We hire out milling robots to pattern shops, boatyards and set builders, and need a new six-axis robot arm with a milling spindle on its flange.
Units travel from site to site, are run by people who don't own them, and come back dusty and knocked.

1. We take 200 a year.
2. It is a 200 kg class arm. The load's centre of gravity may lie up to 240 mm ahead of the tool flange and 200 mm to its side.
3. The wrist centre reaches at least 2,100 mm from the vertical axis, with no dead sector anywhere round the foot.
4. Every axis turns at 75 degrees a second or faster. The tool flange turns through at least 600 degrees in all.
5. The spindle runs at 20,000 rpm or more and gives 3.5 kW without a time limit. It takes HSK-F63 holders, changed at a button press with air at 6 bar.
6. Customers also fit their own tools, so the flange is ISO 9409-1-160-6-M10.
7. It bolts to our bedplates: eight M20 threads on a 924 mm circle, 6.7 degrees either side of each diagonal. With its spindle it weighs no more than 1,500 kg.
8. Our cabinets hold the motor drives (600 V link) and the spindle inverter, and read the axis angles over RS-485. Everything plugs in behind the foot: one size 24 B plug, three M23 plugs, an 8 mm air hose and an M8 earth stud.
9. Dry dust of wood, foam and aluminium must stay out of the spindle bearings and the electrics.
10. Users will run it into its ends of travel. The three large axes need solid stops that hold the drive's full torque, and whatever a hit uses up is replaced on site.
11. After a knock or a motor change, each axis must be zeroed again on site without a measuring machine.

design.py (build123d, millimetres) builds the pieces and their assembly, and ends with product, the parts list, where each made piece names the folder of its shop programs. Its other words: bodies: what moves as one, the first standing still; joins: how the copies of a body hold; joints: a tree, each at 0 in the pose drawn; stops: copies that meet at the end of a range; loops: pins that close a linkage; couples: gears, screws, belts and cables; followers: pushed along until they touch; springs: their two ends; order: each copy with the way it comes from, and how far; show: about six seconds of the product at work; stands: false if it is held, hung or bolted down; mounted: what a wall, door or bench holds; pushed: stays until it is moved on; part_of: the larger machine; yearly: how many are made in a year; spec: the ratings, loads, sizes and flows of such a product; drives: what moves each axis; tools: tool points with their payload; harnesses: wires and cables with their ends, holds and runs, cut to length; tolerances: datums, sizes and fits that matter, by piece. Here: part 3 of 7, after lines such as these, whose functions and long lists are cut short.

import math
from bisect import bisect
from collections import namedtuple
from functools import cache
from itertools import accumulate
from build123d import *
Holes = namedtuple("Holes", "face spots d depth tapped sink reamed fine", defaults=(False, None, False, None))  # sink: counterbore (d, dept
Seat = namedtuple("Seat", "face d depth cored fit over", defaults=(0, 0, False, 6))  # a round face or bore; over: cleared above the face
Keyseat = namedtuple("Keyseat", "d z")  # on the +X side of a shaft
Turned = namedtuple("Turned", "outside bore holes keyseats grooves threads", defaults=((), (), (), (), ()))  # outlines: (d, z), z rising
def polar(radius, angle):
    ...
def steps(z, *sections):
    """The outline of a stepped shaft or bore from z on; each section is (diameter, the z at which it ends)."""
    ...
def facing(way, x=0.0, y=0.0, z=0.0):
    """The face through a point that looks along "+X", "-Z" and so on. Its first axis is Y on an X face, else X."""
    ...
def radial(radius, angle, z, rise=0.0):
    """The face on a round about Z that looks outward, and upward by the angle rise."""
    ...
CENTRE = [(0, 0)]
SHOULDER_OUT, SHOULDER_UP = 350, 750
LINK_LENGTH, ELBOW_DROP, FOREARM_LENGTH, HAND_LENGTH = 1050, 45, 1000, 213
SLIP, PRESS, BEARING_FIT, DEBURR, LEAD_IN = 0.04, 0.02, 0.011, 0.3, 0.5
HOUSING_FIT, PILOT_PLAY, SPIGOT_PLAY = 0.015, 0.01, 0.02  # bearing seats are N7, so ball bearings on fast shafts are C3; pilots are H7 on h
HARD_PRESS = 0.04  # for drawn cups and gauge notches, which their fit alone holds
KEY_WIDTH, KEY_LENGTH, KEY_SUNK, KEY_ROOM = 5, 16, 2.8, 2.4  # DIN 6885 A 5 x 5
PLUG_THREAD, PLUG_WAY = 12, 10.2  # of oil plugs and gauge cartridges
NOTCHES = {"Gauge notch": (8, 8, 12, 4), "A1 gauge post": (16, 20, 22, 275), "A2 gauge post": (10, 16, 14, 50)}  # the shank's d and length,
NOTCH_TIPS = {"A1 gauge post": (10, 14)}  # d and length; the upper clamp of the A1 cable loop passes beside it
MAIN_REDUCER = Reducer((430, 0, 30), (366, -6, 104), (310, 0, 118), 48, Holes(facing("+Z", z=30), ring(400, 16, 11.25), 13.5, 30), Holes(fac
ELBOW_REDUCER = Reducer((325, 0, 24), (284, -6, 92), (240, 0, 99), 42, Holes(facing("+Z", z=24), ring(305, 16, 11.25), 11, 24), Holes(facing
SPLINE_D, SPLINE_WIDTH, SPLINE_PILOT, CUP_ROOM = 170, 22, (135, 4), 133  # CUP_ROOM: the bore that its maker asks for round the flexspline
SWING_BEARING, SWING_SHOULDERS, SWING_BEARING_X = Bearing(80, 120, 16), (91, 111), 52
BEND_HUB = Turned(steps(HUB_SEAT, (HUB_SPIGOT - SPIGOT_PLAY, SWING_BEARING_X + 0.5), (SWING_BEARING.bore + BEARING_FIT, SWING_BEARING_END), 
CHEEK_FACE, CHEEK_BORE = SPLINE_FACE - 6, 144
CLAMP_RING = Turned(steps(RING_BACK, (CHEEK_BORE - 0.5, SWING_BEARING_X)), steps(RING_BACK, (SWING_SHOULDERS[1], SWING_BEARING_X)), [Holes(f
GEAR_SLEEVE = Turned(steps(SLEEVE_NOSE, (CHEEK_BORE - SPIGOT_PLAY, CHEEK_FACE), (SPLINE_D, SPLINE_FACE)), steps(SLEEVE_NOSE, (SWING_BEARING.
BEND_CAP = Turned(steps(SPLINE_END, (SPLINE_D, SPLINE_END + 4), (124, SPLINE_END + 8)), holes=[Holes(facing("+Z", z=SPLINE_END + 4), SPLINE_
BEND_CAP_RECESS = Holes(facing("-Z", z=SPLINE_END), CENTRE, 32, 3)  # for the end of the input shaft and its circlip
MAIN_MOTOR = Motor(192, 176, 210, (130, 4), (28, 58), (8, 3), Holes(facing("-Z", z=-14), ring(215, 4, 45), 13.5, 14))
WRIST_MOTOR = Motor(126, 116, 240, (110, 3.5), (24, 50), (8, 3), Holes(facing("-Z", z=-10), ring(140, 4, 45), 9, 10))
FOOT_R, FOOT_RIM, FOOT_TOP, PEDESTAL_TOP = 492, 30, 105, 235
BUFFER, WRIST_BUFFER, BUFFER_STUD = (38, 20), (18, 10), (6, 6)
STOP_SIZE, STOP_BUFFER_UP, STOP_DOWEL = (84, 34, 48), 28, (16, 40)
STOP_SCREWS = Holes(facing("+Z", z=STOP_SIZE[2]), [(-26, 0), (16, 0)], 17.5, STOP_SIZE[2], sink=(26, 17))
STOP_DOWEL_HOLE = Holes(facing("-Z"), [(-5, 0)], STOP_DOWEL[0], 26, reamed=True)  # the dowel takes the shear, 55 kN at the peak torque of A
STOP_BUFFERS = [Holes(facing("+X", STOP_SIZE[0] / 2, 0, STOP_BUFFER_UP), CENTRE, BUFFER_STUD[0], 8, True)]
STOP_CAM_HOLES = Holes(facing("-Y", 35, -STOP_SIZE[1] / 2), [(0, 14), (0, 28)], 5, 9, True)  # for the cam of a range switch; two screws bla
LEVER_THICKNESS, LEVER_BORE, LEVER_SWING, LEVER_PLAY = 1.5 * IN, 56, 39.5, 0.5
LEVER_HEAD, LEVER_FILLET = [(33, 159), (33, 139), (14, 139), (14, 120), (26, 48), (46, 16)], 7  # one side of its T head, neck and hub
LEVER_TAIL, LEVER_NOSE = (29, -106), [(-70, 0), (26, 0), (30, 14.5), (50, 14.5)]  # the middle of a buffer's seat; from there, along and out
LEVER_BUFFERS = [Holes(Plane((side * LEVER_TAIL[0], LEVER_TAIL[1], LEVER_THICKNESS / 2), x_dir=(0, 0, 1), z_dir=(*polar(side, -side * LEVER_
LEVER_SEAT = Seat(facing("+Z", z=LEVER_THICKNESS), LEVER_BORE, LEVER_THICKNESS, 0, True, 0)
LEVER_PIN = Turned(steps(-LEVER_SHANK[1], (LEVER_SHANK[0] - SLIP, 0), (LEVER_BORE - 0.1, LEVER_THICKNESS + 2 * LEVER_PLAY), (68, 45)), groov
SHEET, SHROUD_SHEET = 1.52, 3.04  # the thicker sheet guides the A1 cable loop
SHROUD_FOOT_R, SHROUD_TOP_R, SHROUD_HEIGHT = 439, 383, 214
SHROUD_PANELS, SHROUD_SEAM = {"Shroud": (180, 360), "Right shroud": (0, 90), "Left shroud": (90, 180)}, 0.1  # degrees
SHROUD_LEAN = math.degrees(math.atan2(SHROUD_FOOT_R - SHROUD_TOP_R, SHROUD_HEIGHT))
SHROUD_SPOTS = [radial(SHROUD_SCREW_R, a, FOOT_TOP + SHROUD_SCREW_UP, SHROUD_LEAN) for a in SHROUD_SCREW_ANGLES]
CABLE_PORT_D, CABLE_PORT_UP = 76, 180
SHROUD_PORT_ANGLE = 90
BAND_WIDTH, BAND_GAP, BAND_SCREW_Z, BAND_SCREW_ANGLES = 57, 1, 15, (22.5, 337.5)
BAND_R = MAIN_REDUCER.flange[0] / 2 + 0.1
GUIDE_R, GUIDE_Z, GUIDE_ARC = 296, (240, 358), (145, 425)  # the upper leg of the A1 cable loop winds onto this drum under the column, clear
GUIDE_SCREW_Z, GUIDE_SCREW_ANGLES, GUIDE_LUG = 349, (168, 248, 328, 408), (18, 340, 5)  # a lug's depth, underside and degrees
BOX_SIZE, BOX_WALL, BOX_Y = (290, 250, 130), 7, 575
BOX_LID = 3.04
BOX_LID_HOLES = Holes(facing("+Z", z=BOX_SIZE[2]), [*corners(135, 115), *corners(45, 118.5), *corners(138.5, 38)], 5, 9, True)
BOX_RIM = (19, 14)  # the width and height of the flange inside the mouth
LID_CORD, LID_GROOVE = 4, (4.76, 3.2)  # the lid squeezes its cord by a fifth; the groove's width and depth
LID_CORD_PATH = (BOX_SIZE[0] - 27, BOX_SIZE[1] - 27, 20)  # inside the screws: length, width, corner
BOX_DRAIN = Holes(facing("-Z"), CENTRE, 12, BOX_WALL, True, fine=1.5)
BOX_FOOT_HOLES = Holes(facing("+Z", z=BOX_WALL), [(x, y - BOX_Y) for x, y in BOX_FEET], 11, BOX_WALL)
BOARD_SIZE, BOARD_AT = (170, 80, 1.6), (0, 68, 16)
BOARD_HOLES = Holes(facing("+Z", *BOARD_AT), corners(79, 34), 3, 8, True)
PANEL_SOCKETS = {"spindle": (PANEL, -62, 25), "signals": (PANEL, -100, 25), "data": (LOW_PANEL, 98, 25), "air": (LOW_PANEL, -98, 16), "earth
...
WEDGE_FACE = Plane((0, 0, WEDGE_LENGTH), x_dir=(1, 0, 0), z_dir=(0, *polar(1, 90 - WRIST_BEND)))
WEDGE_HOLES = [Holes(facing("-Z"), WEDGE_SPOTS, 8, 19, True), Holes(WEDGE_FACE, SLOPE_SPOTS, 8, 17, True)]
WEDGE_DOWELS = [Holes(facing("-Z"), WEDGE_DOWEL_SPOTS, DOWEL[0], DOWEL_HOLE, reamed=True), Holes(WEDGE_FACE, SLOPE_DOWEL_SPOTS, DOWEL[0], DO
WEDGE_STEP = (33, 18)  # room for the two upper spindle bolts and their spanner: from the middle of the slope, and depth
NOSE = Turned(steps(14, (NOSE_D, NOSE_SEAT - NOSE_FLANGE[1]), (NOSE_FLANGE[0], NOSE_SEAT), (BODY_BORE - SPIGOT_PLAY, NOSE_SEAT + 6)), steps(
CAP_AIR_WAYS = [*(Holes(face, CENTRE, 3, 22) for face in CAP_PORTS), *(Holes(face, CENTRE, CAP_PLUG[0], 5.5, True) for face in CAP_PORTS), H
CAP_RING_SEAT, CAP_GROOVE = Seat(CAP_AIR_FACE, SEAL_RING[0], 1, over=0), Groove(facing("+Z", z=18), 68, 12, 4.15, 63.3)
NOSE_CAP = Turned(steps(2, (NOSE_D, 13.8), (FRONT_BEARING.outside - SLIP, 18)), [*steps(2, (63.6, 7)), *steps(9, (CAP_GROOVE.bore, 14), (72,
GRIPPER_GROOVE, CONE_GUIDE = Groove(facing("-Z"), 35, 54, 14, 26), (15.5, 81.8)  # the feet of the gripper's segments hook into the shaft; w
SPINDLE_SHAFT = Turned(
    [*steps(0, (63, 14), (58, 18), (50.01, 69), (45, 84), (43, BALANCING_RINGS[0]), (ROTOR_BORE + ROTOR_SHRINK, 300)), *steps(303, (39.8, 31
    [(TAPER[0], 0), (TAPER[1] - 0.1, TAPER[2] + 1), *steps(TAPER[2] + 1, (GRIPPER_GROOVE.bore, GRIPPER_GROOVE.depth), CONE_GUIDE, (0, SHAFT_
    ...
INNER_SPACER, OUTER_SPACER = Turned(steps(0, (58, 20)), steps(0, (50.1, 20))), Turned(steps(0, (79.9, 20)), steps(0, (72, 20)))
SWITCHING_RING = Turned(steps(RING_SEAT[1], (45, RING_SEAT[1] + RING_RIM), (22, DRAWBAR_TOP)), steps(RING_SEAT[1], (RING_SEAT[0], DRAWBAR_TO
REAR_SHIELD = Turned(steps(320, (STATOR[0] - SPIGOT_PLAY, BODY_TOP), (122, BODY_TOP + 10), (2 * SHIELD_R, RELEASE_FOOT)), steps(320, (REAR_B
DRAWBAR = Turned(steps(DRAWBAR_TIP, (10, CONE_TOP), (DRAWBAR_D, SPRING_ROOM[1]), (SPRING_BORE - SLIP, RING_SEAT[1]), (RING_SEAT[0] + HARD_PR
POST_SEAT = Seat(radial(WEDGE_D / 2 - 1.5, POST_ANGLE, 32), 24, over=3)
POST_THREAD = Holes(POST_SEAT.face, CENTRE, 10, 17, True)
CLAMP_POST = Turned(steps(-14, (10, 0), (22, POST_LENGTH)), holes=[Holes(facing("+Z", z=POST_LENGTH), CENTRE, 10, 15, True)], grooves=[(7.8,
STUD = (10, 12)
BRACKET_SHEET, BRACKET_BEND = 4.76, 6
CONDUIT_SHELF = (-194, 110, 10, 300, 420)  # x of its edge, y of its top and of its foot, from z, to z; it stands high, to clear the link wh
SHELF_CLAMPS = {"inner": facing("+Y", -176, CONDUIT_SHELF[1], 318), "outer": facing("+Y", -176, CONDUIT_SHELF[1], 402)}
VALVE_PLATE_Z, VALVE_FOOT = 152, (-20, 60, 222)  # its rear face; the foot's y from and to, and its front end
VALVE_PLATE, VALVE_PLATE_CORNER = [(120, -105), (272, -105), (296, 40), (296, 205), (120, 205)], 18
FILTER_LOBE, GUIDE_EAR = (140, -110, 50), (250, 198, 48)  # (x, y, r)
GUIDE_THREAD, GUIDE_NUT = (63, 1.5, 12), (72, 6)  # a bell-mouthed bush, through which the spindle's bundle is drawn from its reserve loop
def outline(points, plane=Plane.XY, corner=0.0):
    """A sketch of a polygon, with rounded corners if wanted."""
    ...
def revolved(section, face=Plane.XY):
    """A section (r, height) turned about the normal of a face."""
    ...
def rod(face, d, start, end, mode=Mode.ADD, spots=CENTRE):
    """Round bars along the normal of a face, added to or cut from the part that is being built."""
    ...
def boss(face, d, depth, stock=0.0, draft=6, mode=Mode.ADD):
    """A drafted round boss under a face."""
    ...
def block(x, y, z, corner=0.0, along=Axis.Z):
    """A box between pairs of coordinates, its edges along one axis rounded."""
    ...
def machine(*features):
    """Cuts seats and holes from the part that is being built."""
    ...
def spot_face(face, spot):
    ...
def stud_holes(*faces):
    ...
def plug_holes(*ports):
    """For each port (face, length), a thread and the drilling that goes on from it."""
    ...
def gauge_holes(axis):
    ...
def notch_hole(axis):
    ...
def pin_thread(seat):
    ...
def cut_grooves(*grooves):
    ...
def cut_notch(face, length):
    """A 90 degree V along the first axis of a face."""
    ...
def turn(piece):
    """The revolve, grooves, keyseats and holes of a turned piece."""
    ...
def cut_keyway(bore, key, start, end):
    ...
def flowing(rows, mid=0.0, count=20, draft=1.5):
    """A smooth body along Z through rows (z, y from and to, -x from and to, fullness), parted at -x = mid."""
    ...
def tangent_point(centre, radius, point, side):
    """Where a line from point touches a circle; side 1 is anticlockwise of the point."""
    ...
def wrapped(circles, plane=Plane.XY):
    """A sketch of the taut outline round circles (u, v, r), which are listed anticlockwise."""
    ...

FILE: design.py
def housing_side(x, radius, front, rear, floor, rear_top):
    """The shoulder housing's outline at x: a drum about A2 that runs down to the skirt in front and behind."""
    centre, foot, heel = (-SHOULDER_OUT, SHOULDER_UP), (front, floor), (rear - 30, rear_top)
    with BuildSketch(Plane.YZ.offset(x)) as side:
        with BuildLine():
            chin, nape = tangent_point(centre, radius, foot, -1), tangent_point(centre, radius, heel, 1)
            Polyline(chin, foot, (rear, floor), heel, nape)
            ThreePointArc(nape, (centre[0] - radius, centre[1]), chin)
        make_face()
        fillet(side.vertices().sort_by_distance((*heel, 0))[0], 70)
    return side.sketch.face().outer_wire()


def stop_place(angle):
    """Where an A2 stop block stands on the shoulder's face; its X axis points at the link's lug."""
    return SHOULDER_SEAT.location * Rot(0, 0, 180 + angle) * Pos(STOP_R, 0, 0) * Rot(0, 0, 90 if angle < 180 else -90)


COLUMN_PLUG = facing("+Z", -150, -60, DECK + 8)
STOPS = [*(stop_place(angle) for angle in STOP_ANGLES), Plane((*polar(A1_STOP_R, A1_STOP_ANGLE), A1_STOP_Z), x_dir=(*polar(1, A1_STOP_ANGLE + 90), 0), z_dir=(0, 0, -1)).location]
STOP_HOLES = [holes for place in STOPS for holes in (Holes(Plane(place), STOP_SCREWS.spots, 16, 27, True), STOP_DOWEL_HOLE._replace(face=Plane(place), depth=STOP_DOWEL[1] / 2 + 2))]
SHOULDER_PORT_HOLES = Holes(SHOULDER_SEAT.offset(REDUCER_RECESS[0][1]), SHOULDER_PORTS, PLUG_THREAD, 24, True)
COLUMN_HOLES = [*COLUMN_CASE_HOLES, *COLUMN_MOTOR_HOLES, RIGHT_EYES, *(Holes(face, CENTRE, 16, 30, True) for face in LEFT_EYES), *stud_holes(*COLUMN_CLAMPS.values()), *STOP_HOLES, Holes(COLUMN_PLUG, CENTRE, PLUG_THREAD, 29, True), SHOULDER_PORT_HOLES, *(Holes(radial(GUIDE_R, angle, GUIDE_SCREW_Z), CENTRE, 6, 10, True) for angle in GUIDE_SCREW_ANGLES), pin_thread(PIVOT_SEAT), *gauge_holes("A1"), notch_hole("A2")]


@cache
def column_skin():
    with BuildPart() as flank:
        revolve(outline(FLANK_SECTION, Plane.XZ), Axis.Z)
        extrude(outline(FLANK_SIDE, Plane.YZ, 12), -SKIRT_R - 5, mode=Mode.INTERSECT)
    with BuildPart() as skin:
        sides = [housing_side(*row, SKIRT_EDGE + 14, HOUSING_REAR_TOP - (HOUSING_ROWS[0][1] - row[1])) for row in HOUSING_ROWS]
        add([Solid.make_loft(sides[:3]), Solid.make_loft(sides[2:])])
        add(block((TOP_PAD[0], TOP_PAD[1]), (-SHOULDER_OUT - TOP_PAD[2] / 2, -SHOULDER_OUT + TOP_PAD[2] / 2), (TOP_PAD[3] - 24, TOP_PAD[3]), 8))
        add(block((TOP_PAD[0], STOP_PAD[0]), (-SHOULDER_OUT - STOP_PAD[1] / 2, -SHOULDER_OUT + STOP_PAD[1] / 2), (TOP_PAD[3] - 22, STOP_PAD[2]), 6, Axis.X))
        add(block(*REAR_FIN, 30, Axis.X))
        boss(BACK_BOSS, 40, 28)
        rod(facing("+Z", 0, 11), 2 * MOTOR_WELL_R, DECK, TOP_PAD[3], Mode.SUBTRACT)
        add(block((0, MOTOR_WELL_MOUTH), (0, SKIRT_R), (DECK, TOP_PAD[3])), mode=Mode.SUBTRACT)
        add(flank.part)
        extrude(wrapped([(PIVOT_Y, PIVOT_Z, TOWER_R), (TOWER_FOOT[0], 348, 10), (TOWER_FOOT[1], 348, 10)], Plane.YZ.offset(TOWER_FACE + 2)), TOWER_WIDTH - 2, dir=(1, 0, 0))
        boss(PIVOT_SEAT, 70, 4, 3)
        add(revolved([(0, 2 - TOWER_WIDTH), (CRANK_BOSS / 2 + 1, 2 - TOWER_WIDTH), (CRANK_BOSS / 2 + 1, -PIN_DEPTH - 4), (18, -PIN_DEPTH - 20), (16, -PIN_DEPTH - 38), (0, -PIN_DEPTH - 38)], PIVOT_SEAT))
        with BuildSketch(facing("+Z", EYE_PAD[0], EYE_PAD[1], EYE_PAD[4])):
            RectangleRounded(EYE_PAD[2], EYE_PAD[3], 30)
        extrude(amount=-80, taper=-10)
        for face in LEFT_EYES:
            boss(face, 42, 22)
        for name in ("deck", "right", "front", "under"):
            boss(COLUMN_CLAMPS[name], 30, COLUMN_CLAMPS[name].origin.Z - SKIRT_EDGE - 6)
        boss(COLUMN_PLUG, 30, 10)
        boss(GAUGES["A1"].face, 26, 18)
        revolve(outline([(0, SKIRT_EDGE - 20), *SKIRT_UNDER, (SKIRT_UNDER[-1][0], SKIRT_EDGE - 20)], Plane.XZ.offset(0).shift_origin((0, 0, 6))), Axis.Z, mode=Mode.SUBTRACT)
        revolve(outline([*SKIRT_UNDER, *SKIRT_TOP], Plane.XZ), Axis.Z)
        boss(COLUMN_CLAMPS["loop"], 32, 8)
        depth, foot, span = GUIDE_LUG
        for angle in GUIDE_SCREW_ANGLES:
            revolve(outline([(GUIDE_R - depth, foot), (GUIDE_R, foot), (GUIDE_R, DECK - 20), (GUIDE_R - depth - 2, DECK - 20)], Plane.XZ.rotated((0, 0, angle - span / 2))), Axis.Z, span)
        with BuildSketch(Plane(STOPS[-1])):
            RectangleRounded(*STOP_SIZE[:2], 3)
        extrude(amount=-20, taper=-2)
    return skin.part


@cache
def column_room():
    with BuildPart() as room:
        add(Solid.make_loft([housing_side(*row, DECK + 6, HOUSING_REAR_TOP - 14 - (HOUSING_ROOM_ROWS[0][1] - row[1])) for row in HOUSING_ROOM_ROWS], ruled=True))
        with BuildSketch(facing("+X", 184, *WINDOW[:2])):
            Ellipse(*WINDOW[2:])
        extrude(amount=80)
        rod(SHOULDER_SEAT, 122, -40, 10)
        add([revolved(MOTOR_RELIEF, SHOULDER_MOTOR_SEAT), revolved([*REDUCER_RECESS, (0, 9)], SHOULDER_SEAT)])
        rod(facing("+Y", REAR_PORT[0], 0, REAR_PORT[1]), REAR_PORT[2], 90, 210)
        rod(facing("+X", 0, *SIDE_PORT[:2]), SIDE_PORT[2], 30, 80)
    return room.part


@cache
def column_casting():
    with BuildPart() as casting:
        add(column_skin())
        add(column_room(), mode=Mode.SUBTRACT)
        add(deck_openings(), mode=Mode.SUBTRACT)
    return casting.part


@cache
def deck_openings():
    with BuildPart() as openings:
        with BuildSketch(facing("+Z", *DECK_SLOT[:2], SKIRT_EDGE + 8)):
            SlotOverall(*DECK_SLOT[2:4], rotation=DECK_SLOT[4])
        extrude(amount=DECK - SKIRT_EDGE)
        rod(Plane.XY, 122, SKIRT_EDGE + 8, DECK + 8)
    return openings.part


def make_column():
    with BuildPart() as column:
        add(column_casting())
        machine(*COLUMN_SEATS, *COLUMN_HOLES)
    return column.part


LINK_PLUGS = [Holes(holes.face, CENTRE, PLUG_THREAD, holes.depth, True) for holes in (LINK_SHOULDER_HOLES, LINK_ELBOW_HOLES)]  # the oil level of A2 and A3
LINK_HOLES = [*LINK_PLUGS, pin_thread(CRANK_SEAT), *gauge_holes("A2"), notch_hole("A3"), LINK_SHOULDER_HOLES, LINK_ELBOW_HOLES, *stud_holes(LINK_CLAMPS["low"], LINK_CLAMPS["high"], *LINK_SPARE_BOSSES, HEAD_BOSS), Holes(facing("-X", -388, *tuple(LINK_CLAMPS["inside"].origin)[1:]), CENTRE, STUD[0], 32, True)]


def link_body(rows, count):
    return flowing([(z, -half, half, inner, outer, LINK_FULLNESS) for z, half, inner, outer in rows], LINK_PARTING, count)


@cache
def link_skin():
    with BuildPart() as skin:
        add(link_body(LINK_ROWS, 36))
        with BuildSketch(Plane.XZ):
            with BuildLine():
                Spline(*LINK_SCOOP, tangents=((0, 1), (-1, 0)))
                Polyline(LINK_SCOOP[-1], (LINK_SCOOP[-1][0], -HUB_R), (LINK_SCOOP[0][0], -HUB_R), LINK_SCOOP[0])
            make_face()
        extrude(amount=HUB_R + 20, both=True, mode=Mode.SUBTRACT)
        rod(facing("-X", 0, CRANK_Y + 14, CRANK_Z + 22), 150, HUB_OUTER + 4, 420, Mode.SUBTRACT)
        add(revolved(HUB_SECTION, facing("-X")))
        add(revolved(HEAD_SECTION, facing("-X", z=LINK_LENGTH)))
        rod(CRANK_SEAT, CRANK_BOSS, -PIN_DEPTH - 16, 3)
        x, angle, width, length, radius = GAUGE_FIN
        add(block((x - width / 2, x + width / 2), (HUB_R - 10, radius), (-length / 2, length / 2), 6, Axis.X).rotate(Axis.X, angle))
        start, end, angle, inner, outer = SHOULDER_LUG
        extrude(outline([(start - 40, HUB_R - 8), (-26, HUB_R - 8), (-14, outer - 8), (start + 4, outer - 8)], Plane.XY.rotated((angle, 0, 0))), LUG_WEB / 2, both=True)
        along, across = polar(1, LUG_MEETS)
        flank = [(r, (r * across - STOP_SIZE[0] / 2 - BUFFER[1]) / along) for r in (inner, outer)]
        extrude(outline([*flank, *((r, -half) for r, half in flank[::-1])], Plane.YZ.offset(start).rotated((angle, 0, 0)), 2.5), end - start, dir=(1, 0, 0))
        ear = Plane(GAUGES["A2"].face.origin, x_dir=(0, *A2_GAUGE_SPOT), z_dir=(1, 0, 0))
        extrude(wrapped([(0, 0, 13), (HUB_R + 2 - STOP_R, 0, 17)], ear), GAUGES["A2"].wall, dir=(1, 0, 0))
        rod(facing("-X"), 2 * (BAND_R + 4), 0, HUB_SECTION[3][1], Mode.SUBTRACT)
        x, angle, radius, size = ELBOW_LUG
        y, z = polar(radius, angle)
        boss(facing("+X", x, y, LINK_LENGTH + z), 2 * size - 10, 70, draft=5)
        for face in (LINK_CLAMPS["low"], LINK_CLAMPS["high"], *LINK_SPARE_BOSSES):
            boss(face, 30, 26, draft=10)
        boss(HEAD_BOSS, 20, 14)
    return skin.part


@cache
def link_room():
    with BuildPart() as room:
        add(link_body(LINK_ROOM_ROWS, 24))
        add(revolved(HUB_RECESS, facing("-X")))
        radius, start, end, foot = HUB_MOUTH
        add(Solid.make_cylinder(radius, end - start, facing("-X", -start)) & block((-end, 0), (-radius, radius), (foot, radius)))
        add(revolved(HEAD_RECESS, facing("-X", z=LINK_LENGTH)))
        add(revolved(HEAD_PLATE, facing("-X", z=LINK_LENGTH)), mode=Mode.SUBTRACT)
        rod(CRANK_SEAT, CRANK_BOSS + 3, -140, 5, Mode.SUBTRACT)
        rod(LINK_CLAMPS["inside"], 36, -30, 0, Mode.SUBTRACT)
    return room.part


@cache
def link_casting():
    with BuildPart() as casting:
        add(link_skin())
        add(link_room(), mode=Mode.SUBTRACT)
    return casting.part


def make_link_arm():
    with BuildPart() as link:
        add(link_casting())
        machine(*LINK_SEATS, *LINK_HOLES)
    return link.part


def buffer_face(angle, side):
    """A flank of the forearm's buffer lug, where its buffer sits."""
    (z, y), (nz, ny) = polar(ELBOW_LUG[2], angle), polar(1, angle + 90 * side)
    return Plane((BUFFER_LUG[0] + 27, ELBOW_DROP + y, z), x_dir=(1, 0, 0), z_dir=(0, ny, nz))


ELBOW_BUFFERS = [Holes(buffer_face(angle, side), CENTRE, BUFFER_STUD[0], 8, True) for angle, side in zip(BUFFER_LUG[1], (-1, 1))]
FOREARM_PORTS = [*gauge_holes("A3"), Holes(BELLY_GAUGE, CENTRE, PLUG_WAY, GAUGES["A3"].wall), *plug_holes(*ELBOW_PORTS)]
FOREARM_CLAMPS = {"top": facing("+Y", 30, 190, 100), "rear": facing("+X", 98, 150, -215)}


@cache
def forearm_skin():
    with BuildPart() as skin:
        add(flowing(FOREARM_ROWS))
        add(revolved(FOREARM_BOSS, facing("-X", 0, ELBOW_DROP)))
        add(revolved(MOTOR_CUP, facing("+X", 0, ELBOW_DROP)))
        end, (first, last), inner, outer = BUFFER_LUG
        side = outline([(end, inner + 10), (end, outer), (ELBOW_FACE, outer), (-10, inner - 4), (ELBOW_FACE + 4, inner - 4), (ELBOW_FACE - 6, inner + 10)], Plane((0, ELBOW_DROP, 0)).rotated((90 - last, 0, 0)), 3)
        revolve(side, Axis((0, ELBOW_DROP, 0), (1, 0, 0)), last - first)
        boss(BELLY_GAUGE, 30, 40, draft=16)
        boss(GAUGES["A3"].face, 26, 22)
        for face, _ in ELBOW_PORTS:
            rod(face, 21, -20, 0)
        boss(LEFT_PAD, 62, 26, 3)
        boss(RIGHT_PAD, 62, 18, 3)
        for face in FOREARM_CLAMPS.values():
            boss(face, 28, 22)
    return skin.part


@cache
def forearm_room():
    with BuildPart() as room:
        add(flowing(FOREARM_ROOM_ROWS))
        add(revolved(CUP_BACK, facing("+X", 0, ELBOW_DROP)), mode=Mode.SUBTRACT)
        rod(facing("-X", 0, ELBOW_DROP), 2 * FOREARM_BOSS[2][0] - 4, FOREARM_BOSS[0][1] - 1, 120, Mode.SUBTRACT)
        add(revolved(MOTOR_RECESS, facing("+X", 0, ELBOW_DROP)))
        add(revolved(ELBOW_RECESS, FOREARM_ELBOW_SEAT))
        rod(FOREARM_ELBOW_SEAT, 50, -30, 0)
        rod(FOREARM_MOTOR_SEAT, 122, -30, 10)
        add(block((-BELT_ROOM[0] / 2, BELT_ROOM[0] / 2), (-BELT_ROOM[1] / 2, BELT_ROOM[1] / 2), (FOREARM_REAR - 50, BULKHEAD), BELT_ROOM[2]))
        rod(RETAINER_HOLES.face, RETAINER_SIZE[0], -1, 3, Mode.SUBTRACT)
        rod(Plane.XY, 58, BULKHEAD - 5, BULKHEAD + 30)
        for face in BELT_WINDOWS:
            rod(face, 38, -18, 10)
        (end, (first, last), inner, outer), (wall, flank) = BUFFER_LUG, LUG_ROOM
        hollow = outline([(end + wall, inner + 9), (end + wall, outer - wall), (ELBOW_FACE - 7, outer - wall), (ELBOW_FACE - 7, inner + 9)], Plane((0, ELBOW_DROP, 0)).rotated((90 - last + flank, 0, 0)))
        revolve(hollow, Axis((0, ELBOW_DROP, 0), (1, 0, 0)), last - first - 2 * flank)
        floor, inner, outer, width = ELBOW_POCKET
        add([block((ELBOW_FACE, floor), sorted(ELBOW_DROP + side * r for r in (inner, outer)), (-width / 2, width / 2), 5, Axis.X) for side in (-1, 1)])
        rod(Plane.XY, 148, FOREARM_ROOM_ROWS[-1][0] - 5, FOREARM_FRONT + 50)
    return room.part


@cache
def forearm_casting():
    floor, width, start, end = BOLT_POCKET
    with BuildPart() as casting:
        add(forearm_skin())
        add(forearm_room(), mode=Mode.SUBTRACT)
        add([block((floor, floor + 50), (-width / 2, width / 2), (start, end), 8).rotate(Axis.Z, angle) for angle in POCKET_ANGLES], mode=Mode.SUBTRACT)
    return casting.part


def make_forearm():
    with BuildPart() as forearm:
        add(forearm_casting())
        machine(*FOREARM_SEATS, *FOREARM_HOLES, *FOREARM_PORTS, *ELBOW_BUFFERS, *stud_holes(*FOREARM_CLAMPS.values()))
    return forearm.part

def housing_bosses():
    boss(HOUSING_BOSS, 24, 14)
    extrude(wrapped([(0, 0, 10.5), (-12, 0, 13)], GAUGES["A4"].face), GAUGES["A4"].wall, dir=(0, 0, 1))


def make_wrist_housing():
    with BuildPart() as housing:
        housing_bosses()
        turn(WRIST_HOUSING)
        machine(*gauge_holes("A4"))
    return housing.part


def belt_case(x, inset=0.0):
    """The outline of the wrist's belt case and of its cover."""
    z, y, r = CASE_TAIL
    return wrapped([(0, 0, CASE_R - inset), (-y, z, r - inset), (y, z, r - inset)], Plane.YZ.offset(x))


HAND_SWEEP = [(0, 88), (61, 88), (79, 105), (83, 118), (83, 150), (97, 150), (98, 230), (0, 230)]  # the room that the hand needs at each end of A5
HAND_PATH = [(61, 90), (78, 106), (82, 118), (82, 140)]  # and on its way there
BEND_LIMIT = 125
FORK_BUFFERS = [Holes(Plane(Rot(side * (BEND_LIMIT + 1), 0, 0) * facing(way, 0, -side * 90, (HAND_FACE + TWIST_SEAM) / 2).location), CENTRE, BUFFER_STUD[0], 8, True) for side, way in ((1, "+Y"), (-1, "-Y"))]  # the A6 housing meets them at the ends of A5
FORK_PORTS = [*plug_holes(*GEAR_ROOM_PORTS), *gauge_holes("A5"), notch_hole("A4")]
GAUGE_SINK = Seat(GAUGES["A5"].face.offset(A5_GAUGE_SINK[1]), *A5_GAUGE_SINK)


@cache
def fork_casting():
    with BuildPart() as cheek:
        z, y, r = CHEEK_TAIL
        extrude(wrapped([(0, 0, CHEEK_R), (-y, z, r), (y, z, r)], Plane.YZ.offset(FORK_GAP)), CHEEK_OUT - FORK_GAP)
        for side, radius in zip((0, -1), CHEEK_EDGES):
            fillet(cheek.edges().group_by(Axis.X)[side], radius)
        rod(facing("+X"), SPLINE_D - 6, CHEEK_FACE + 3, CHEEK_OUT, Mode.SUBTRACT)
    with BuildPart() as casting:
        add(flowing(FORK_ROWS, count=8))
        add(cheek.part)
        extrude(belt_case(COVER_FACE - 3), -COVER_FACE + 3 - FORK_GAP, dir=(1, 0, 0))
        boss(SIGHT_FACE, 76, 14, 3)
        boss(CASE_PAD, 20, 6)
        extrude(wrapped([(*A4_NOTCH_SPOT, 9), (A4_NOTCH_SPOT[0], CASE_TAIL[1], 9)], Plane.XY.offset(FORK_REAR)), CASE_TAIL[0] - FORK_REAR, dir=(0, 0, 1))
        revolve(outline([*HAND_PATH, *((-x, r) for x, r in HAND_PATH[::-1])], Plane.XZ.rotated((-BEND_LIMIT, 0, 0))), Axis.X, 2 * BEND_LIMIT, mode=Mode.SUBTRACT)
        for side in (-1, 1):
            add(revolved(HAND_SWEEP).rotate(Axis.X, side * (BEND_LIMIT + 1)), mode=Mode.SUBTRACT)
        extrude(belt_case(BELT_FLOOR + 1, CASE_RIM), 40, dir=(-1, 0, 0), mode=Mode.SUBTRACT)
        left, right, half, corner, front = GEAR_ROOM
        add(block((left, right), (-half, half), (FORK_REAR - 10, front), corner), mode=Mode.SUBTRACT)
        rod(SIGHT_FACE, 52, -50, 10, Mode.SUBTRACT)
        for face, *_ in (*FORK_BUFFERS, *GEAR_ROOM_PORTS):
            rod(face, 24, 0, 12, Mode.SUBTRACT)
        rod(facing("+X"), CHEEK_BORE - 8, 0, CHEEK_FACE + 10, Mode.SUBTRACT)
        rod(facing("-X"), 64, 0, -COVER_FACE, Mode.SUBTRACT)
    return casting.part


def make_fork():
    with BuildPart() as fork:
        add(fork_casting())
        split(bisect_by=Plane.YZ.offset(COVER_FACE))
        machine(*FORK_SEATS, TIP_SEAT, GAUGE_SINK)
        cut_grooves(*FORK_GROOVES)
        machine(*FORK_HOLES, TIP_BORE, *FORK_BUFFERS, *FORK_PORTS)
    return fork.part


@cache
def cover_room():
    (side, back), (z, y) = IDLER_SPOTS[0], COVER_ROOM_TAIL
    sections = [wrapped([(0, 0, nose), (-side, -back, idler), (-y, z, tail), (y, z, tail), (side, -back, idler)], Plane.YZ.offset(COVER_FACE - height)) for height, nose, idler, tail in COVER_ROOM_ROWS]
    return Solid.make_loft([section_.wire() for section_ in sections], ruled=True)


def cover_section(height, nose, sides, behind):
    """A level of the cover's dome; its rear corners grow tighter toward the crest."""
    z, y, r = CASE_TAIL
    corner = min(r, 0.6 * (y + r - sides))
    z, y = z - r + behind + corner, y + r - sides - corner
    return wrapped([(0, 0, CASE_R - nose), (-y, z, corner), (y, z, corner)], Plane.YZ.offset(COVER_FACE - height)).wire()


@cache
def cover_casting():
    with BuildPart() as casting:
        add(Solid.make_loft([cover_section(*row) for row in COVER_ROWS]))
        add(cover_room(), mode=Mode.SUBTRACT)
    return casting.part


def cover_scallops():
    """Each screw's seat is milled into the dome, halfway between the screw and the rim."""
    rim, heads = belt_case(COVER_FACE - COVER_SEAT).wire(), [Vector(COVER_FACE - COVER_SEAT, y, z) for y, z in COVER_SPOTS]
    return [Seat(facing("-X", *(head + rim.closest_points(head)[0]) / 2), COVER_SCALLOP, over=26) for head in heads]


def make_belt_cover():
    with BuildPart() as cover:
        add(cover_casting())
        split(bisect_by=Plane.YZ.offset(COVER_FACE), keep=Keep.BOTTOM)
        machine(*cover_scallops(), COVER_HOLES)
    return cover.part


HAND_NOTCH_SEAT = Seat(NOTCH_FACES["A5"][0].offset(5), 17, 5)


@cache
def swing_casting():
    with BuildPart() as casting:
        rod(facing("+X"), 2 * HAND_R, -HAND_HALF - 3, HAND_HALF + 3)
        fillet(casting.edges().filter_by(GeomType.CIRCLE), HAND_EDGE + 3)
        revolve(outline(HAND_NECK, Plane.XZ), Axis.Z)
        rod(HAND_NOTCH_SEAT.face, 14, -24, 3)
        add([revolved(HAND_ROOM, facing("+X")), revolved(HAND_RECESS, facing("+X"))], mode=Mode.SUBTRACT)
        rod(facing("+X"), 100, SWING_BEARING_X + 3, HAND_R, Mode.SUBTRACT)
        rod(facing("-X"), HAND_BEARING.outside - 8, 0, HAND_R, Mode.SUBTRACT)
        rod(facing("+X"), 20, 0, HAND_R, Mode.SUBTRACT)
        rod(HAND_PLUG, 26, 0, 10, Mode.SUBTRACT)
        rod(Plane.XY, 68, 44, HAND_FACE + 10, Mode.SUBTRACT)
    return casting.part


def make_swing_body():
    with BuildPart() as body:
        add(swing_casting())
        machine(*HAND_SEATS, HAND_NOTCH_SEAT, *HAND_HOLES, DRUM_THREADS, notch_hole("A5"))
        cut_grooves(HAND_GROOVE)
    return body.part


BOX_SEATS = [*(Seat(spot_face(face, (x, 0)), d + 12) for face, x, d in PANEL_SOCKETS.values()), Seat(BOX_PORT, CABLE_PORT_D, BOX_WALL + 5)]
PANEL_THREADS = [*(Holes(face, [(x, 0)], d, BOX_WALL, True) for face, x, d in PANEL_SOCKETS.values()), Holes(MOTOR_PANEL, MOTOR_SPOTS, 4, BOX_WALL, True)]


@cache
def box_room():
    (width, depth, height), (rim, rim_height) = BOX_SIZE, BOX_RIM
    with BuildPart() as room:
        with BuildSketch(Plane.XY.offset(height - rim_height)):
            RectangleRounded(width - 2 * BOX_WALL - 1, depth - 2 * BOX_WALL - 1, 9)
        extrude(amount=BOX_WALL + rim_height - height, taper=1.5)
        fillet(room.edges().filter_by(GeomType.LINE).group_by(Axis.Z)[0], 4)
        with BuildSketch(Plane.XY.offset(height - rim_height)):
            RectangleRounded(width - 2 * rim, depth - 2 * rim, LID_CORD_PATH[2] - 5)
        extrude(amount=rim_height + 3)
        for spot in BOARD_HOLES.spots:
            boss(spot_face(BOARD_HOLES.face, spot), 7, BOARD_AT[2] - BOX_WALL + 1, draft=12, mode=Mode.SUBTRACT)
    return room.part


@cache
def box_skin():
    width, depth, height = BOX_SIZE
    with BuildPart() as skin:
        with BuildSketch(Plane.XY.offset(height + 3)):
            RectangleRounded(width, depth, 14)
        extrude(amount=-height - 3, taper=1.5)
    return skin.part


def cord_path(grown=0.0):
    length, width, corner = LID_CORD_PATH
    return Pos(0, 0, BOX_SIZE[2]) * RectangleRounded(length + 2 * grown, width + 2 * grown, corner + grown, mode=Mode.PRIVATE)


def make_connector_box():
    groove = cord_path(LID_GROOVE[0] / 2) - cord_path(-LID_GROOVE[0] / 2)
    with BuildPart() as box:
        add(box_skin())
        add(box_room(), mode=Mode.SUBTRACT)
        split(bisect_by=Plane.XY.offset(BOX_SIZE[2]), keep=Keep.BOTTOM)
        for size, top, floor in MOTOR_WINDOWS:
            with BuildSketch(MOTOR_PANEL.offset(floor)):
                RectangleRounded(*size, WINDOW_CORNER)
            extrude(amount=top - floor, mode=Mode.SUBTRACT)
        extrude(groove, LID_GROOVE[1], dir=(0, 0, -1), mode=Mode.SUBTRACT)
        machine(*BOX_SEATS, *PANEL_THREADS, BOX_LID_HOLES, BOX_FOOT_HOLES, BOARD_HOLES, BOX_DRAIN)
    return box.part


# ======== Sheet metal
def shroud_face(angle, z):
    """The outside of the shroud."""
    return radial(SHROUD_FOOT_R - (z - FOOT_TOP) * math.tan(math.radians(SHROUD_LEAN)), angle, z, SHROUD_LEAN).offset(SHROUD_SHEET)


SHROUD_PORT = Holes(shroud_face(SHROUD_PORT_ANGLE, CABLE_PORT_UP), CENTRE, CABLE_PORT_D, 6)
SHROUD_HOLES = [Holes(face.offset(SHROUD_SHEET), CENTRE, 6.6, SHROUD_SHEET + 1) for face in SHROUD_SPOTS]


def shroud_panel(name):
    start, end = SHROUD_PANELS[name]
    inner = [Vector(SHROUD_FOOT_R, FOOT_TOP), Vector(SHROUD_TOP_R, FOOT_TOP + SHROUD_HEIGHT)]
    outer = [point + Vector(polar(SHROUD_SHEET, SHROUD_LEAN)) for point in inner[::-1]]
    with BuildPart() as panel:
        revolve(outline([(point.X, point.Y) for point in inner + outer], Plane.XZ.rotated((0, 0, start + SHROUD_SEAM))), Axis.Z, end - start - 2 * SHROUD_SEAM)
        machine(*SHROUD_HOLES, SHROUD_PORT)
    return panel.part


def make_shroud():
    return shroud_panel("Shroud")


def make_right_shroud():
    return shroud_panel("Right shroud")


def make_left_shroud():
    return shroud_panel("Left shroud")


BAND_HOLES = [Holes(radial(BAND_R + SHEET, a, BAND_SCREW_Z), CENTRE, 6.6, SHEET + 1) for a in BAND_SCREW_ANGLES]


def make_shoulder_band():
    with BuildPart() as band:
        revolve(outline([(BAND_R, 1), (BAND_R + SHEET, 1), (BAND_R + SHEET, 1 + BAND_WIDTH), (BAND_R, 1 + BAND_WIDTH)], Plane.XZ.rotated((0, 0, BAND_GAP / 2))), Axis.Z, 360 - BAND_GAP)
        machine(*BAND_HOLES)
    return band.part


GUIDE_HOLES = [Holes(radial(GUIDE_R + SHROUD_SHEET, angle, GUIDE_SCREW_Z), CENTRE, 6.6, SHROUD_SHEET + 1) for angle in GUIDE_SCREW_ANGLES]


def make_loop_guide():
    (start, end), (foot, top) = GUIDE_ARC, GUIDE_Z
    with BuildPart() as guide:
        revolve(outline([(GUIDE_R, foot), (GUIDE_R + SHROUD_SHEET, foot), (GUIDE_R + SHROUD_SHEET, top), (GUIDE_R, top)], Plane.XZ.rotated((0, 0, start))), Axis.Z, end - start)
        machine(*GUIDE_HOLES)
    return guide.part


def make_box_lid():
    with BuildPart() as lid:
        with BuildSketch():
            RectangleRounded(*BOX_SIZE[:2], 14)
            with Locations(BOX_LID_HOLES.spots):
                Circle(5.5 / 2, mode=Mode.SUBTRACT)
        extrude(amount=BOX_LID)
    return lid.part


def make_bearing_retainer():
    with BuildPart() as retainer:
        with BuildSketch():
            Circle(RETAINER_SIZE[0] / 2)
            Circle(RETAINER_SIZE[1] / 2, mode=Mode.SUBTRACT)
            with Locations(RETAINER_HOLES.spots):
                Circle(5.5 / 2, mode=Mode.SUBTRACT)
        extrude(amount=SHEET)
    return retainer.part


def angle_section(corner, u_end, v_end, plane):
    """The section of a sheet bent square: from its outer corner along u and along v."""
    (u, v), su, sv = corner, math.copysign(BRACKET_SHEET, u_end - corner[0]), math.copysign(BRACKET_SHEET, v_end - corner[1])
    with BuildSketch(plane) as sketch:
        add(outline([(u, v), (u_end, v), (u_end, v + sv), (u + su, v + sv), (u + su, v_end), (u, v_end)]))
        fillet(sketch.vertices().sort_by_distance((u + su, v + sv, 0))[0], BRACKET_BEND)
        fillet(sketch.vertices().sort_by_distance((u, v, 0))[0], BRACKET_BEND + BRACKET_SHEET)
    return sketch.sketch


SHELF_SCREWS = Holes(LEFT_PAD.offset(BRACKET_SHEET), PAD_SPOTS, 9, BRACKET_SHEET)
SHELF_THREADS = [Holes(face, CENTRE, STUD[0], BRACKET_SHEET, True) for face in SHELF_CLAMPS.values()]


def make_conduit_bracket():
    edge, top, foot, start, end = CONDUIT_SHELF
    with BuildPart() as bracket:
        extrude(angle_section((LEFT_PAD.origin.X, top), edge, foot, Plane.XY.offset(start)), end - start, dir=(0, 0, 1))
        machine(SHELF_SCREWS, *SHELF_THREADS)
    return bracket.part


VALVE_FRONT = VALVE_PLATE_Z + BRACKET_SHEET
VALVE_PLATE_SCREWS = Holes(RIGHT_PAD.offset(BRACKET_SHEET), PAD_SPOTS, 9, BRACKET_SHEET)
JUNCTION_FACE, VALVES_FACE, FILTER_FACE = facing("-Z", 226, 106, VALVE_PLATE_Z), facing("+Z", 228, -52, VALVE_FRONT), facing("+Z", *FILTER_LOBE[:2], VALVE_FRONT)  # the junction box is behind the plate
UNIT_SPOTS = {"junction": [(-52, -43), (27, 43)], "valves": [(24, -40), (-24, 52)], "filter": [(-43, 0), (43, 0)]}
ROOT_FACE, GUIDE_FACE = facing("-Z", 138, 130, VALVE_PLATE_Z), facing("+Z", *GUIDE_EAR[:2], VALVE_FRONT)
FRONT_SOCKETS = {"power in": (-48, -16), "signals in": (-14, -16), "valve": (18, -16)}  # those of the junction box that stand through the plate
VALVE_PLATE_WAYS = [Holes(JUNCTION_FACE, list(FRONT_SOCKETS.values()), 24, BRACKET_SHEET), Holes(FILTER_FACE, CENTRE, 24, BRACKET_SHEET), Holes(GUIDE_FACE, CENTRE, GUIDE_THREAD[0] + 0.5, BRACKET_SHEET)]
VALVE_PLATE_HOLES = [Holes(ROOT_FACE, CENTRE, STUD[0], BRACKET_SHEET, True), *(Holes(face, spots, 5, BRACKET_SHEET, True) for face, spots in zip((JUNCTION_FACE, VALVES_FACE, FILTER_FACE), UNIT_SPOTS.values()))]


def valve_plate_outline(plane=Plane.XY):
    with BuildSketch(plane) as sketch:
        add(outline(VALVE_PLATE, corner=VALVE_PLATE_CORNER))
        for x, y, r in (FILTER_LOBE, GUIDE_EAR):
            with Locations((x, y)):
                Circle(r)
    return sketch.sketch


def make_valve_plate():
    low, high, front = VALVE_FOOT
    with BuildPart() as plate:
        extrude(angle_section((RIGHT_PAD.origin.X, VALVE_PLATE_Z), VALVE_PLATE[0][0], front, Plane.XZ.offset(-low)), high - low, dir=(0, 1, 0))
        extrude(valve_plate_outline(Plane.XY.offset(VALVE_PLATE_Z)), BRACKET_SHEET, dir=(0, 0, 1))
        machine(VALVE_PLATE_SCREWS, *VALVE_PLATE_WAYS, *VALVE_PLATE_HOLES)
    return plate.part


# ======== Turned pieces
def turned_part(piece):
    with BuildPart() as part:
        turn(piece)
    return part.part


def make_barrel():
    return turned_part(BARREL)


def make_barrel_cap():
    return turned_part(BARREL_CAP)


def make_piston_rod():
    return turned_part(PISTON_ROD)


def make_balancer_pin():
    return turned_part(BALANCER_PIN)


def make_a5_cross_shaft():
    return turned_part(BEVEL_SHAFTS["A5 cross shaft"])


def make_a6_cross_shaft():
    return turned_part(BEVEL_SHAFTS["A6 cross shaft"])


def make_a6_input_shaft():
    return turned_part(BEVEL_SHAFTS["A6 input shaft"])


def make_a5_input_shaft():
    return turned_part(BEND_SHAFT)


def make_a6_sleeve():
    return turned_part(TWIST_SLEEVE)


def make_long_idler_stud():
    return turned_part(IDLER_STUDS[0])


def make_short_idler_stud():
    return turned_part(IDLER_STUDS[1])


def make_clamp_post():
    return turned_part(CLAMP_POST)


def make_trunnion():
    return turned_part(TRUNNION)


def make_gear_sleeve():
    return turned_part(GEAR_SLEEVE)


def make_a5_hub():
    return turned_part(BEND_HUB)

def make_clamp_ring():
    return turned_part(CLAMP_RING)


def make_a5_cap():
    with BuildPart() as cap:
        turn(BEND_CAP)
        machine(BEND_CAP_RECESS)
    return cap.part


def make_a6_housing():
    with BuildPart() as housing:
        turn(TWIST_HOUSING)
        with BuildSketch(HOLDER_FLAT):
            RectangleRounded(*HOLDER_FLAT_SIZE, WINDOW_CORNER)
        extrude(amount=3, mode=Mode.SUBTRACT)
        machine(HOLDER_THREADS)
    return housing.part


def make_output_flange():
    with BuildPart() as flange:
        turn(OUTPUT_FLANGE)
        cut_notch(FLANGE_NOTCH, FLANGE_FACE - FLANGE_BACK)
    return flange.part


def make_adapter_disc():
    return turned_part(ADAPTER_DISC)


def make_bearing_cup():
    return turned_part(BEARING_CUP)


def make_lever_pin():
    return turned_part(LEVER_PIN)


def notch_blank(name):
    shank, length, head, height = NOTCHES[name]
    if name in NOTCH_TIPS:
        tip, tip_length = NOTCH_TIPS[name]
        return Turned(steps(-length, (shank + HARD_PRESS, 0), (head, height - tip_length), (tip, height)))
    return Turned(steps(-length, (shank + HARD_PRESS, 0), (head, height)))


def gauge_notch(name):
    *_, head, height = NOTCHES[name]
    with BuildPart() as notch:
        turn(notch_blank(name))
        cut_notch(facing("+Z", z=height), head)
    return notch.part


def make_gauge_notch():
    return gauge_notch("Gauge notch")


def make_a1_gauge_post():
    return gauge_notch("A1 gauge post")


def make_a2_gauge_post():
    return gauge_notch("A2 gauge post")


def make_spindle_nose():
    return turned_part(NOSE)


def make_nose_cap():
    with BuildPart() as cap:
        turn(NOSE_CAP)
        cut_grooves(CAP_GROOVE)
        machine(CAP_RING_SEAT, *CAP_AIR_WAYS)
    return cap.part


def make_spindle_shaft():
    with BuildPart() as shaft:
        turn(SPINDLE_SHAFT)
        cut_grooves(GRIPPER_GROOVE)
    return shaft.part


def make_balancing_ring():
    return turned_part(BALANCING_RING)


def make_inner_spacer():
    return turned_part(INNER_SPACER)


def make_outer_spacer():
    return turned_part(OUTER_SPACER)


def make_rear_shield():
    return turned_part(REAR_SHIELD)


def make_drawbar():
    return turned_part(DRAWBAR)


def make_switching_ring():
    return turned_part(SWITCHING_RING)


def set_screw_hole(d, bore, z):
    return Holes(radial(d / 2, SET_SCREW_ANGLE, z), CENTRE, SET_SCREW[0], (d - bore) / 2 + LEAD_IN, True)


INPUT_PLAY = 0.1
INPUT_HOLE, ELBOW_INPUT_HOLE = (set_screw_hole(reducer.bore - INPUT_PLAY, MAIN_MOTOR.shaft[0], 30) for reducer in (MAIN_REDUCER, ELBOW_REDUCER))
COUPLING_HOLE = set_screw_hole(COUPLING.outside[0][0], COUPLING.bore[0][0], 20)


def make_coupling():
    with BuildPart() as coupling:
        turn(COUPLING)
        cut_keyway(WRIST_MOTOR.shaft[0], MOTOR_KEY, 0, COUPLING.outside[-1][1])
        add(block((-15 / 2 - KEY_ROOM, 0), (-KEY_WIDTH / 2, KEY_WIDTH / 2), (0, COUPLING.outside[-1][1])), mode=Mode.SUBTRACT)
        machine(COUPLING_HOLE)
    return coupling.part


def long_shaft(name):
    d, bore, start, end, keyseats = LONG_SHAFTS[name]
    seat, keyseats = d + BEARING_FIT, [Keyseat(d, z) for z in keyseats]
    if name == "A4 drive tube":
        return Turned(steps(start, (seat, BULKHEAD + TUBE_BEARING.width), (ROLL_TUBE_STOCK, ROLL_FACE + ROLL_INPUT[0]), (seat, end)), [*steps(start, (LARGE_NEEDLES.outside, start + LARGE_NEEDLES.width)), *steps(start + LARGE_NEEDLES.width + 1.5, (bore, end))], keyseats=keyseats)
    if name == "A5 drive tube":
        return Turned(steps(start, (seat, end)), steps(start, (bore, end - SMALL_NEEDLES.width), (SMALL_NEEDLES.outside, end)), keyseats=keyseats)
    clip, free = CIRCLIPS["Shaft circlip"], d - SPIGOT_PLAY
    return Turned([(free - 2 * DEBURR, start), *steps(start + DEBURR, (free, start + FLOATING_END), (seat, end - DEBURR)), (d - 2 * DEBURR, end)], keyseats=keyseats, grooves=[(clip.groove, z - 0.1, z + clip.thickness + 0.1) for z in SHAFT_CLIPS])


def make_a4_drive_tube():
    return turned_part(long_shaft("A4 drive tube"))


def make_a5_drive_tube():
    return turned_part(long_shaft("A5 drive tube"))


def make_a6_drive_shaft():
    return turned_part(long_shaft("A6 drive shaft"))


# ======== Pulleys and gears
def pulley_d(teeth):
    return teeth * BELT_PITCH / math.pi - 2 * PITCH_LINE


def pulley_blank(pulley):
    """The flange's outer face is at z = 0, the hub below it and the teeth above."""
    d = pulley_d(pulley.teeth)
    hub = [(PULLEY_HUB, 0)] if pulley.hub else []
    return Turned(steps(-pulley.hub, *hub, (d + 2 * PULLEY_RIM, PULLEY_FLANGE), (d, PULLEY_WIDTH)), steps(-pulley.hub, (pulley.bore, PULLEY_WIDTH)))


def pulley_hole(pulley):
    """The set screw sits in the hub, or else under a tooth gap."""
    if pulley.hub:
        return set_screw_hole(PULLEY_HUB, pulley.bore, 9 - pulley.hub)
    return set_screw_hole(round(pulley_d(pulley.teeth) - TOOTH_GAPS[pulley.teeth][0]), pulley.bore, 12)


def gap_flank(teeth):
    """One side of a tooth gap that lies on +X: the centre of its root, the two ends of its straight flank, the centre of its tip, and the tip's end."""
    depth, root, angle, tip = TOOTH_GAPS[teeth]
    rim, along, across = pulley_d(teeth) / 2, Vector(polar(1, angle)), Vector(polar(1, angle + 90))
    centre = Vector(rim - depth + root, 0)
    beside = centre + across * (root + tip)
    flank = along * (math.sqrt((rim + TIP_RUNOUT - tip) ** 2 - beside.dot(across) ** 2) - beside.dot(along))
    return centre, centre + across * root, centre + across * root + flank, beside + flank, (beside + flank).normalized() * (rim + TIP_RUNOUT)


def cut_teeth(teeth, start):
    (centre, foot, shoulder, _, crest), (_, root, _, tip) = gap_flank(teeth), TOOTH_GAPS[teeth]
    with BuildSketch() as gap:
        with BuildLine():
            RadiusArc(centre - (root, 0), foot, root)
            Line(foot, shoulder)
            RadiusArc(shoulder, crest, -tip)
            Polyline(crest, crest + (3, 0), (crest.X + 3, 0), centre - (root, 0))
        make_face()
        mirror(about=Plane.XZ)
    with BuildSketch(Plane.XY.offset(start)) as gaps:
        with PolarLocations(0, teeth, SET_SCREW_ANGLE):
            add(gap.sketch)
    extrude(gaps.sketch, PULLEY_WIDTH, dir=(0, 0, 1), mode=Mode.SUBTRACT)


def make_idler():
    with BuildPart() as wheel:
        turn(IDLER)
        cut_grooves(IDLER_GROOVE)
        cut_teeth(WRIST_TEETH, 0)
    return wheel.part


def toothed_pulley(name):
    pulley = PULLEYS[name]
    with BuildPart() as wheel:
        turn(pulley_blank(pulley))
        cut_teeth(pulley.teeth, PULLEY_FLANGE)
        cut_keyway(pulley.bore, pulley.key, -pulley.hub, PULLEY_WIDTH)
        machine(pulley_hole(pulley))
    return wheel.part


def make_a4_motor_pulley():
    return toothed_pulley("A4 motor pulley")


def make_a5_motor_pulley():
    return toothed_pulley("A5 motor pulley")


def make_a4_tube_pulley():
    return toothed_pulley("A4 tube pulley")


def make_a5_tube_pulley():
    return toothed_pulley("A5 tube pulley")


def make_wrist_pulley():
    return toothed_pulley("Wrist pulley")


def make_sleeve_pulley():
    return toothed_pulley("Sleeve pulley")


CONE = MITRE_MODULE * MITRE_TEETH / math.sqrt(2)  # from the apex to the heel of the teeth
MITRE_ADDENDUM = 0.85 * MITRE_MODULE
HEEL = Plane((CONE / math.sqrt(2), 0, CONE / math.sqrt(2)), x_dir=(0, -1, 0), z_dir=(1, 0, 1))  # square to the pitch line; its second axis points to the tips


def mitre_flank():
    """Three points (half the gap, height over the pitch line) of a 20 degree involute at the heel, and the height of the round root's centre."""
    base, involute = CONE * math.cos(math.radians(20)), lambda a: math.tan(a) - a
    points = []
    for r in (base + 0.3, CONE + 0.6, CONE + MITRE_ADDENDUM + 0.8):
        half = (math.pi * MITRE_MODULE + MITRE_BACKLASH) / (4 * CONE) - involute(math.radians(20)) + involute(math.acos(base / r))
        points.append((r * math.sin(half), r * math.cos(half) - CONE))
    return points, -0.75 * MITRE_MODULE


def mitre_blank(name):
    bore, hub, nose = MITRES[name]
    toe = (CONE - MITRE_FACE) * math.sqrt(2) - 1
    tip, under = HEEL.from_local_coords((0, MITRE_ADDENDUM)), HEEL.from_local_coords((0, -1.75 * MITRE_MODULE))
    return Turned([(2 * tip.X * MITRE_FRONT / tip.Z, MITRE_FRONT), (2 * tip.X, tip.Z), (2 * under.X, under.Z), *steps(under.Z, (hub, MITRE_BACK - 4), (nose, MITRE_BACK - SHIM))], [(2 * (toe - MITRE_FRONT), MITRE_FRONT), (2 * (toe - MITRE_DISH), MITRE_DISH), *steps(MITRE_DISH, (bore, MITRE_BACK - SHIM))])


def mitre_gear(name):
    """A straight mitre gear; the apex is the origin."""
    flank, root = mitre_flank()
    other = [(-u, v) for u, v in flank]
    half = flank[0][0]
    with BuildSketch(HEEL) as gap:
        with BuildLine():
            ThreePointArc(flank)
            Line(flank[-1], other[-1])
            ThreePointArc(other)
            Line(other[0], (-half, root))
            ThreePointArc((-half, root), (0, root - half), (half, root))
            Line((half, root), flank[0])
        make_face()
    cutter = Solid.make_loft([gap.sketch.face().outer_wire().transform_geometry(Matrix([[k, 0, 0, 0], [0, k, 0, 0], [0, 0, k, 0]])) for k in (0.6, 1.1)], ruled=True)
    with BuildPart() as gear:
        turn(mitre_blank(name))
        add([cutter.rotate(Axis.Z, 360 * (k + 0.5) / MITRE_TEETH) for k in range(MITRE_TEETH)], mode=Mode.SUBTRACT)
        cut_keyway(MITRES[name][0], SHAFT_KEY, MITRE_FRONT, MITRE_BACK)
    return gear.part


def make_small_mitre_gear():
    return mitre_gear("Small mitre gear")


def make_large_mitre_gear():
    return mitre_gear("Large mitre gear")


# ======== Milled and extruded pieces
def make_stop_block():
    with BuildPart() as stop:
        with BuildSketch():
            RectangleRounded(*STOP_SIZE[:2], 2)
        extrude(amount=STOP_SIZE[2])
        machine(STOP_SCREWS, STOP_DOWEL_HOLE, STOP_CAM_HOLES, *STOP_BUFFERS)
    return stop.part


def lever_outline():
    side = [*LEVER_HEAD, *(tuple(LEVER_BUFFERS[0].face.from_local_coords((0, *spot)))[:2] for spot in LEVER_NOSE)]
    return outline([*side, *((-x, y) for x, y in side[::-1])], corner=LEVER_FILLET)


def make_stop_lever():
    with BuildPart() as lever:
        extrude(lever_outline(), LEVER_THICKNESS)
        machine(LEVER_SEAT, *LEVER_BUFFERS)
    return lever.part


def manifold_outline():
    quarter = [MANIFOLD_WAIST, MANIFOLD_TIP]
    half = [*quarter, *((-x, y, r) for x, y, r in quarter[::-1])]
    return wrapped([*half, *((-x, -y, r) for x, y, r in half)])


def make_manifold():
    with BuildPart() as manifold:
        extrude(manifold_outline(), MANIFOLD_WINGS)
        split(bisect_by=BEVEL_FACE, keep=Keep.BOTTOM)
        rod(Plane.XY, MANIFOLD_BOSS, MANIFOLD_WINGS, MANIFOLD_SIZE[2])
        rod(Plane.XY, BARREL_BORE - SLIP, -MANIFOLD_SPIGOT, 0)
        machine(*MANIFOLD_SEATS, WIPER_SEAT, MANIFOLD_SCREWS, MANIFOLD_PORTS, *OIL_PORTS.values())
        cut_grooves(SEAL_GROOVE, GUIDE_GROOVE)
        machine(*OIL_WAYS.values())
    return manifold.part


def motor_plate_outline():
    with BuildSketch() as sketch:
        RectangleRounded(*MOTOR_PLATE_SIZE[:2], 36)
    return sketch.sketch


def make_motor_plate():
    with BuildPart() as plate:
        extrude(motor_plate_outline(), MOTOR_PLATE_SIZE[2])
        chamfer(plate.faces().filter_by(Axis.Z).edges(), DEBURR)
        machine(*MOTOR_PLATE_SEATS, MOTOR_PLATE_SCREWS, MOTOR_PLATE_DOWELS, *MOTOR_PLATE_THREADS)
    return plate.part


def make_motor_spacer():
    with BuildPart() as spacer:
        with BuildSketch():
            RectangleRounded(WRIST_MOTOR.square, WRIST_MOTOR.square, 14)
        extrude(amount=-SPACER_LENGTH)
        rod(Plane.XY, WRIST_MOTOR.pilot[0] - SPIGOT_PLAY, 0, 4)
        machine(*SPACER_SEATS, SPACER_HOLES)
    return spacer.part


def make_adapter_wedge():
    with BuildPart() as wedge:
        rod(Plane.XY, WEDGE_D, 0, 2 * WEDGE_LENGTH)
        split(bisect_by=WEDGE_FACE, keep=Keep.BOTTOM)
        add(block((-WEDGE_D, WEDGE_D), (WEDGE_STEP[0], WEDGE_D), (-WEDGE_STEP[1], 1)).moved(WEDGE_FACE.location), mode=Mode.SUBTRACT)
        machine(*WEDGE_HOLES, *WEDGE_DOWELS, POST_SEAT, POST_THREAD)
    return wedge.part
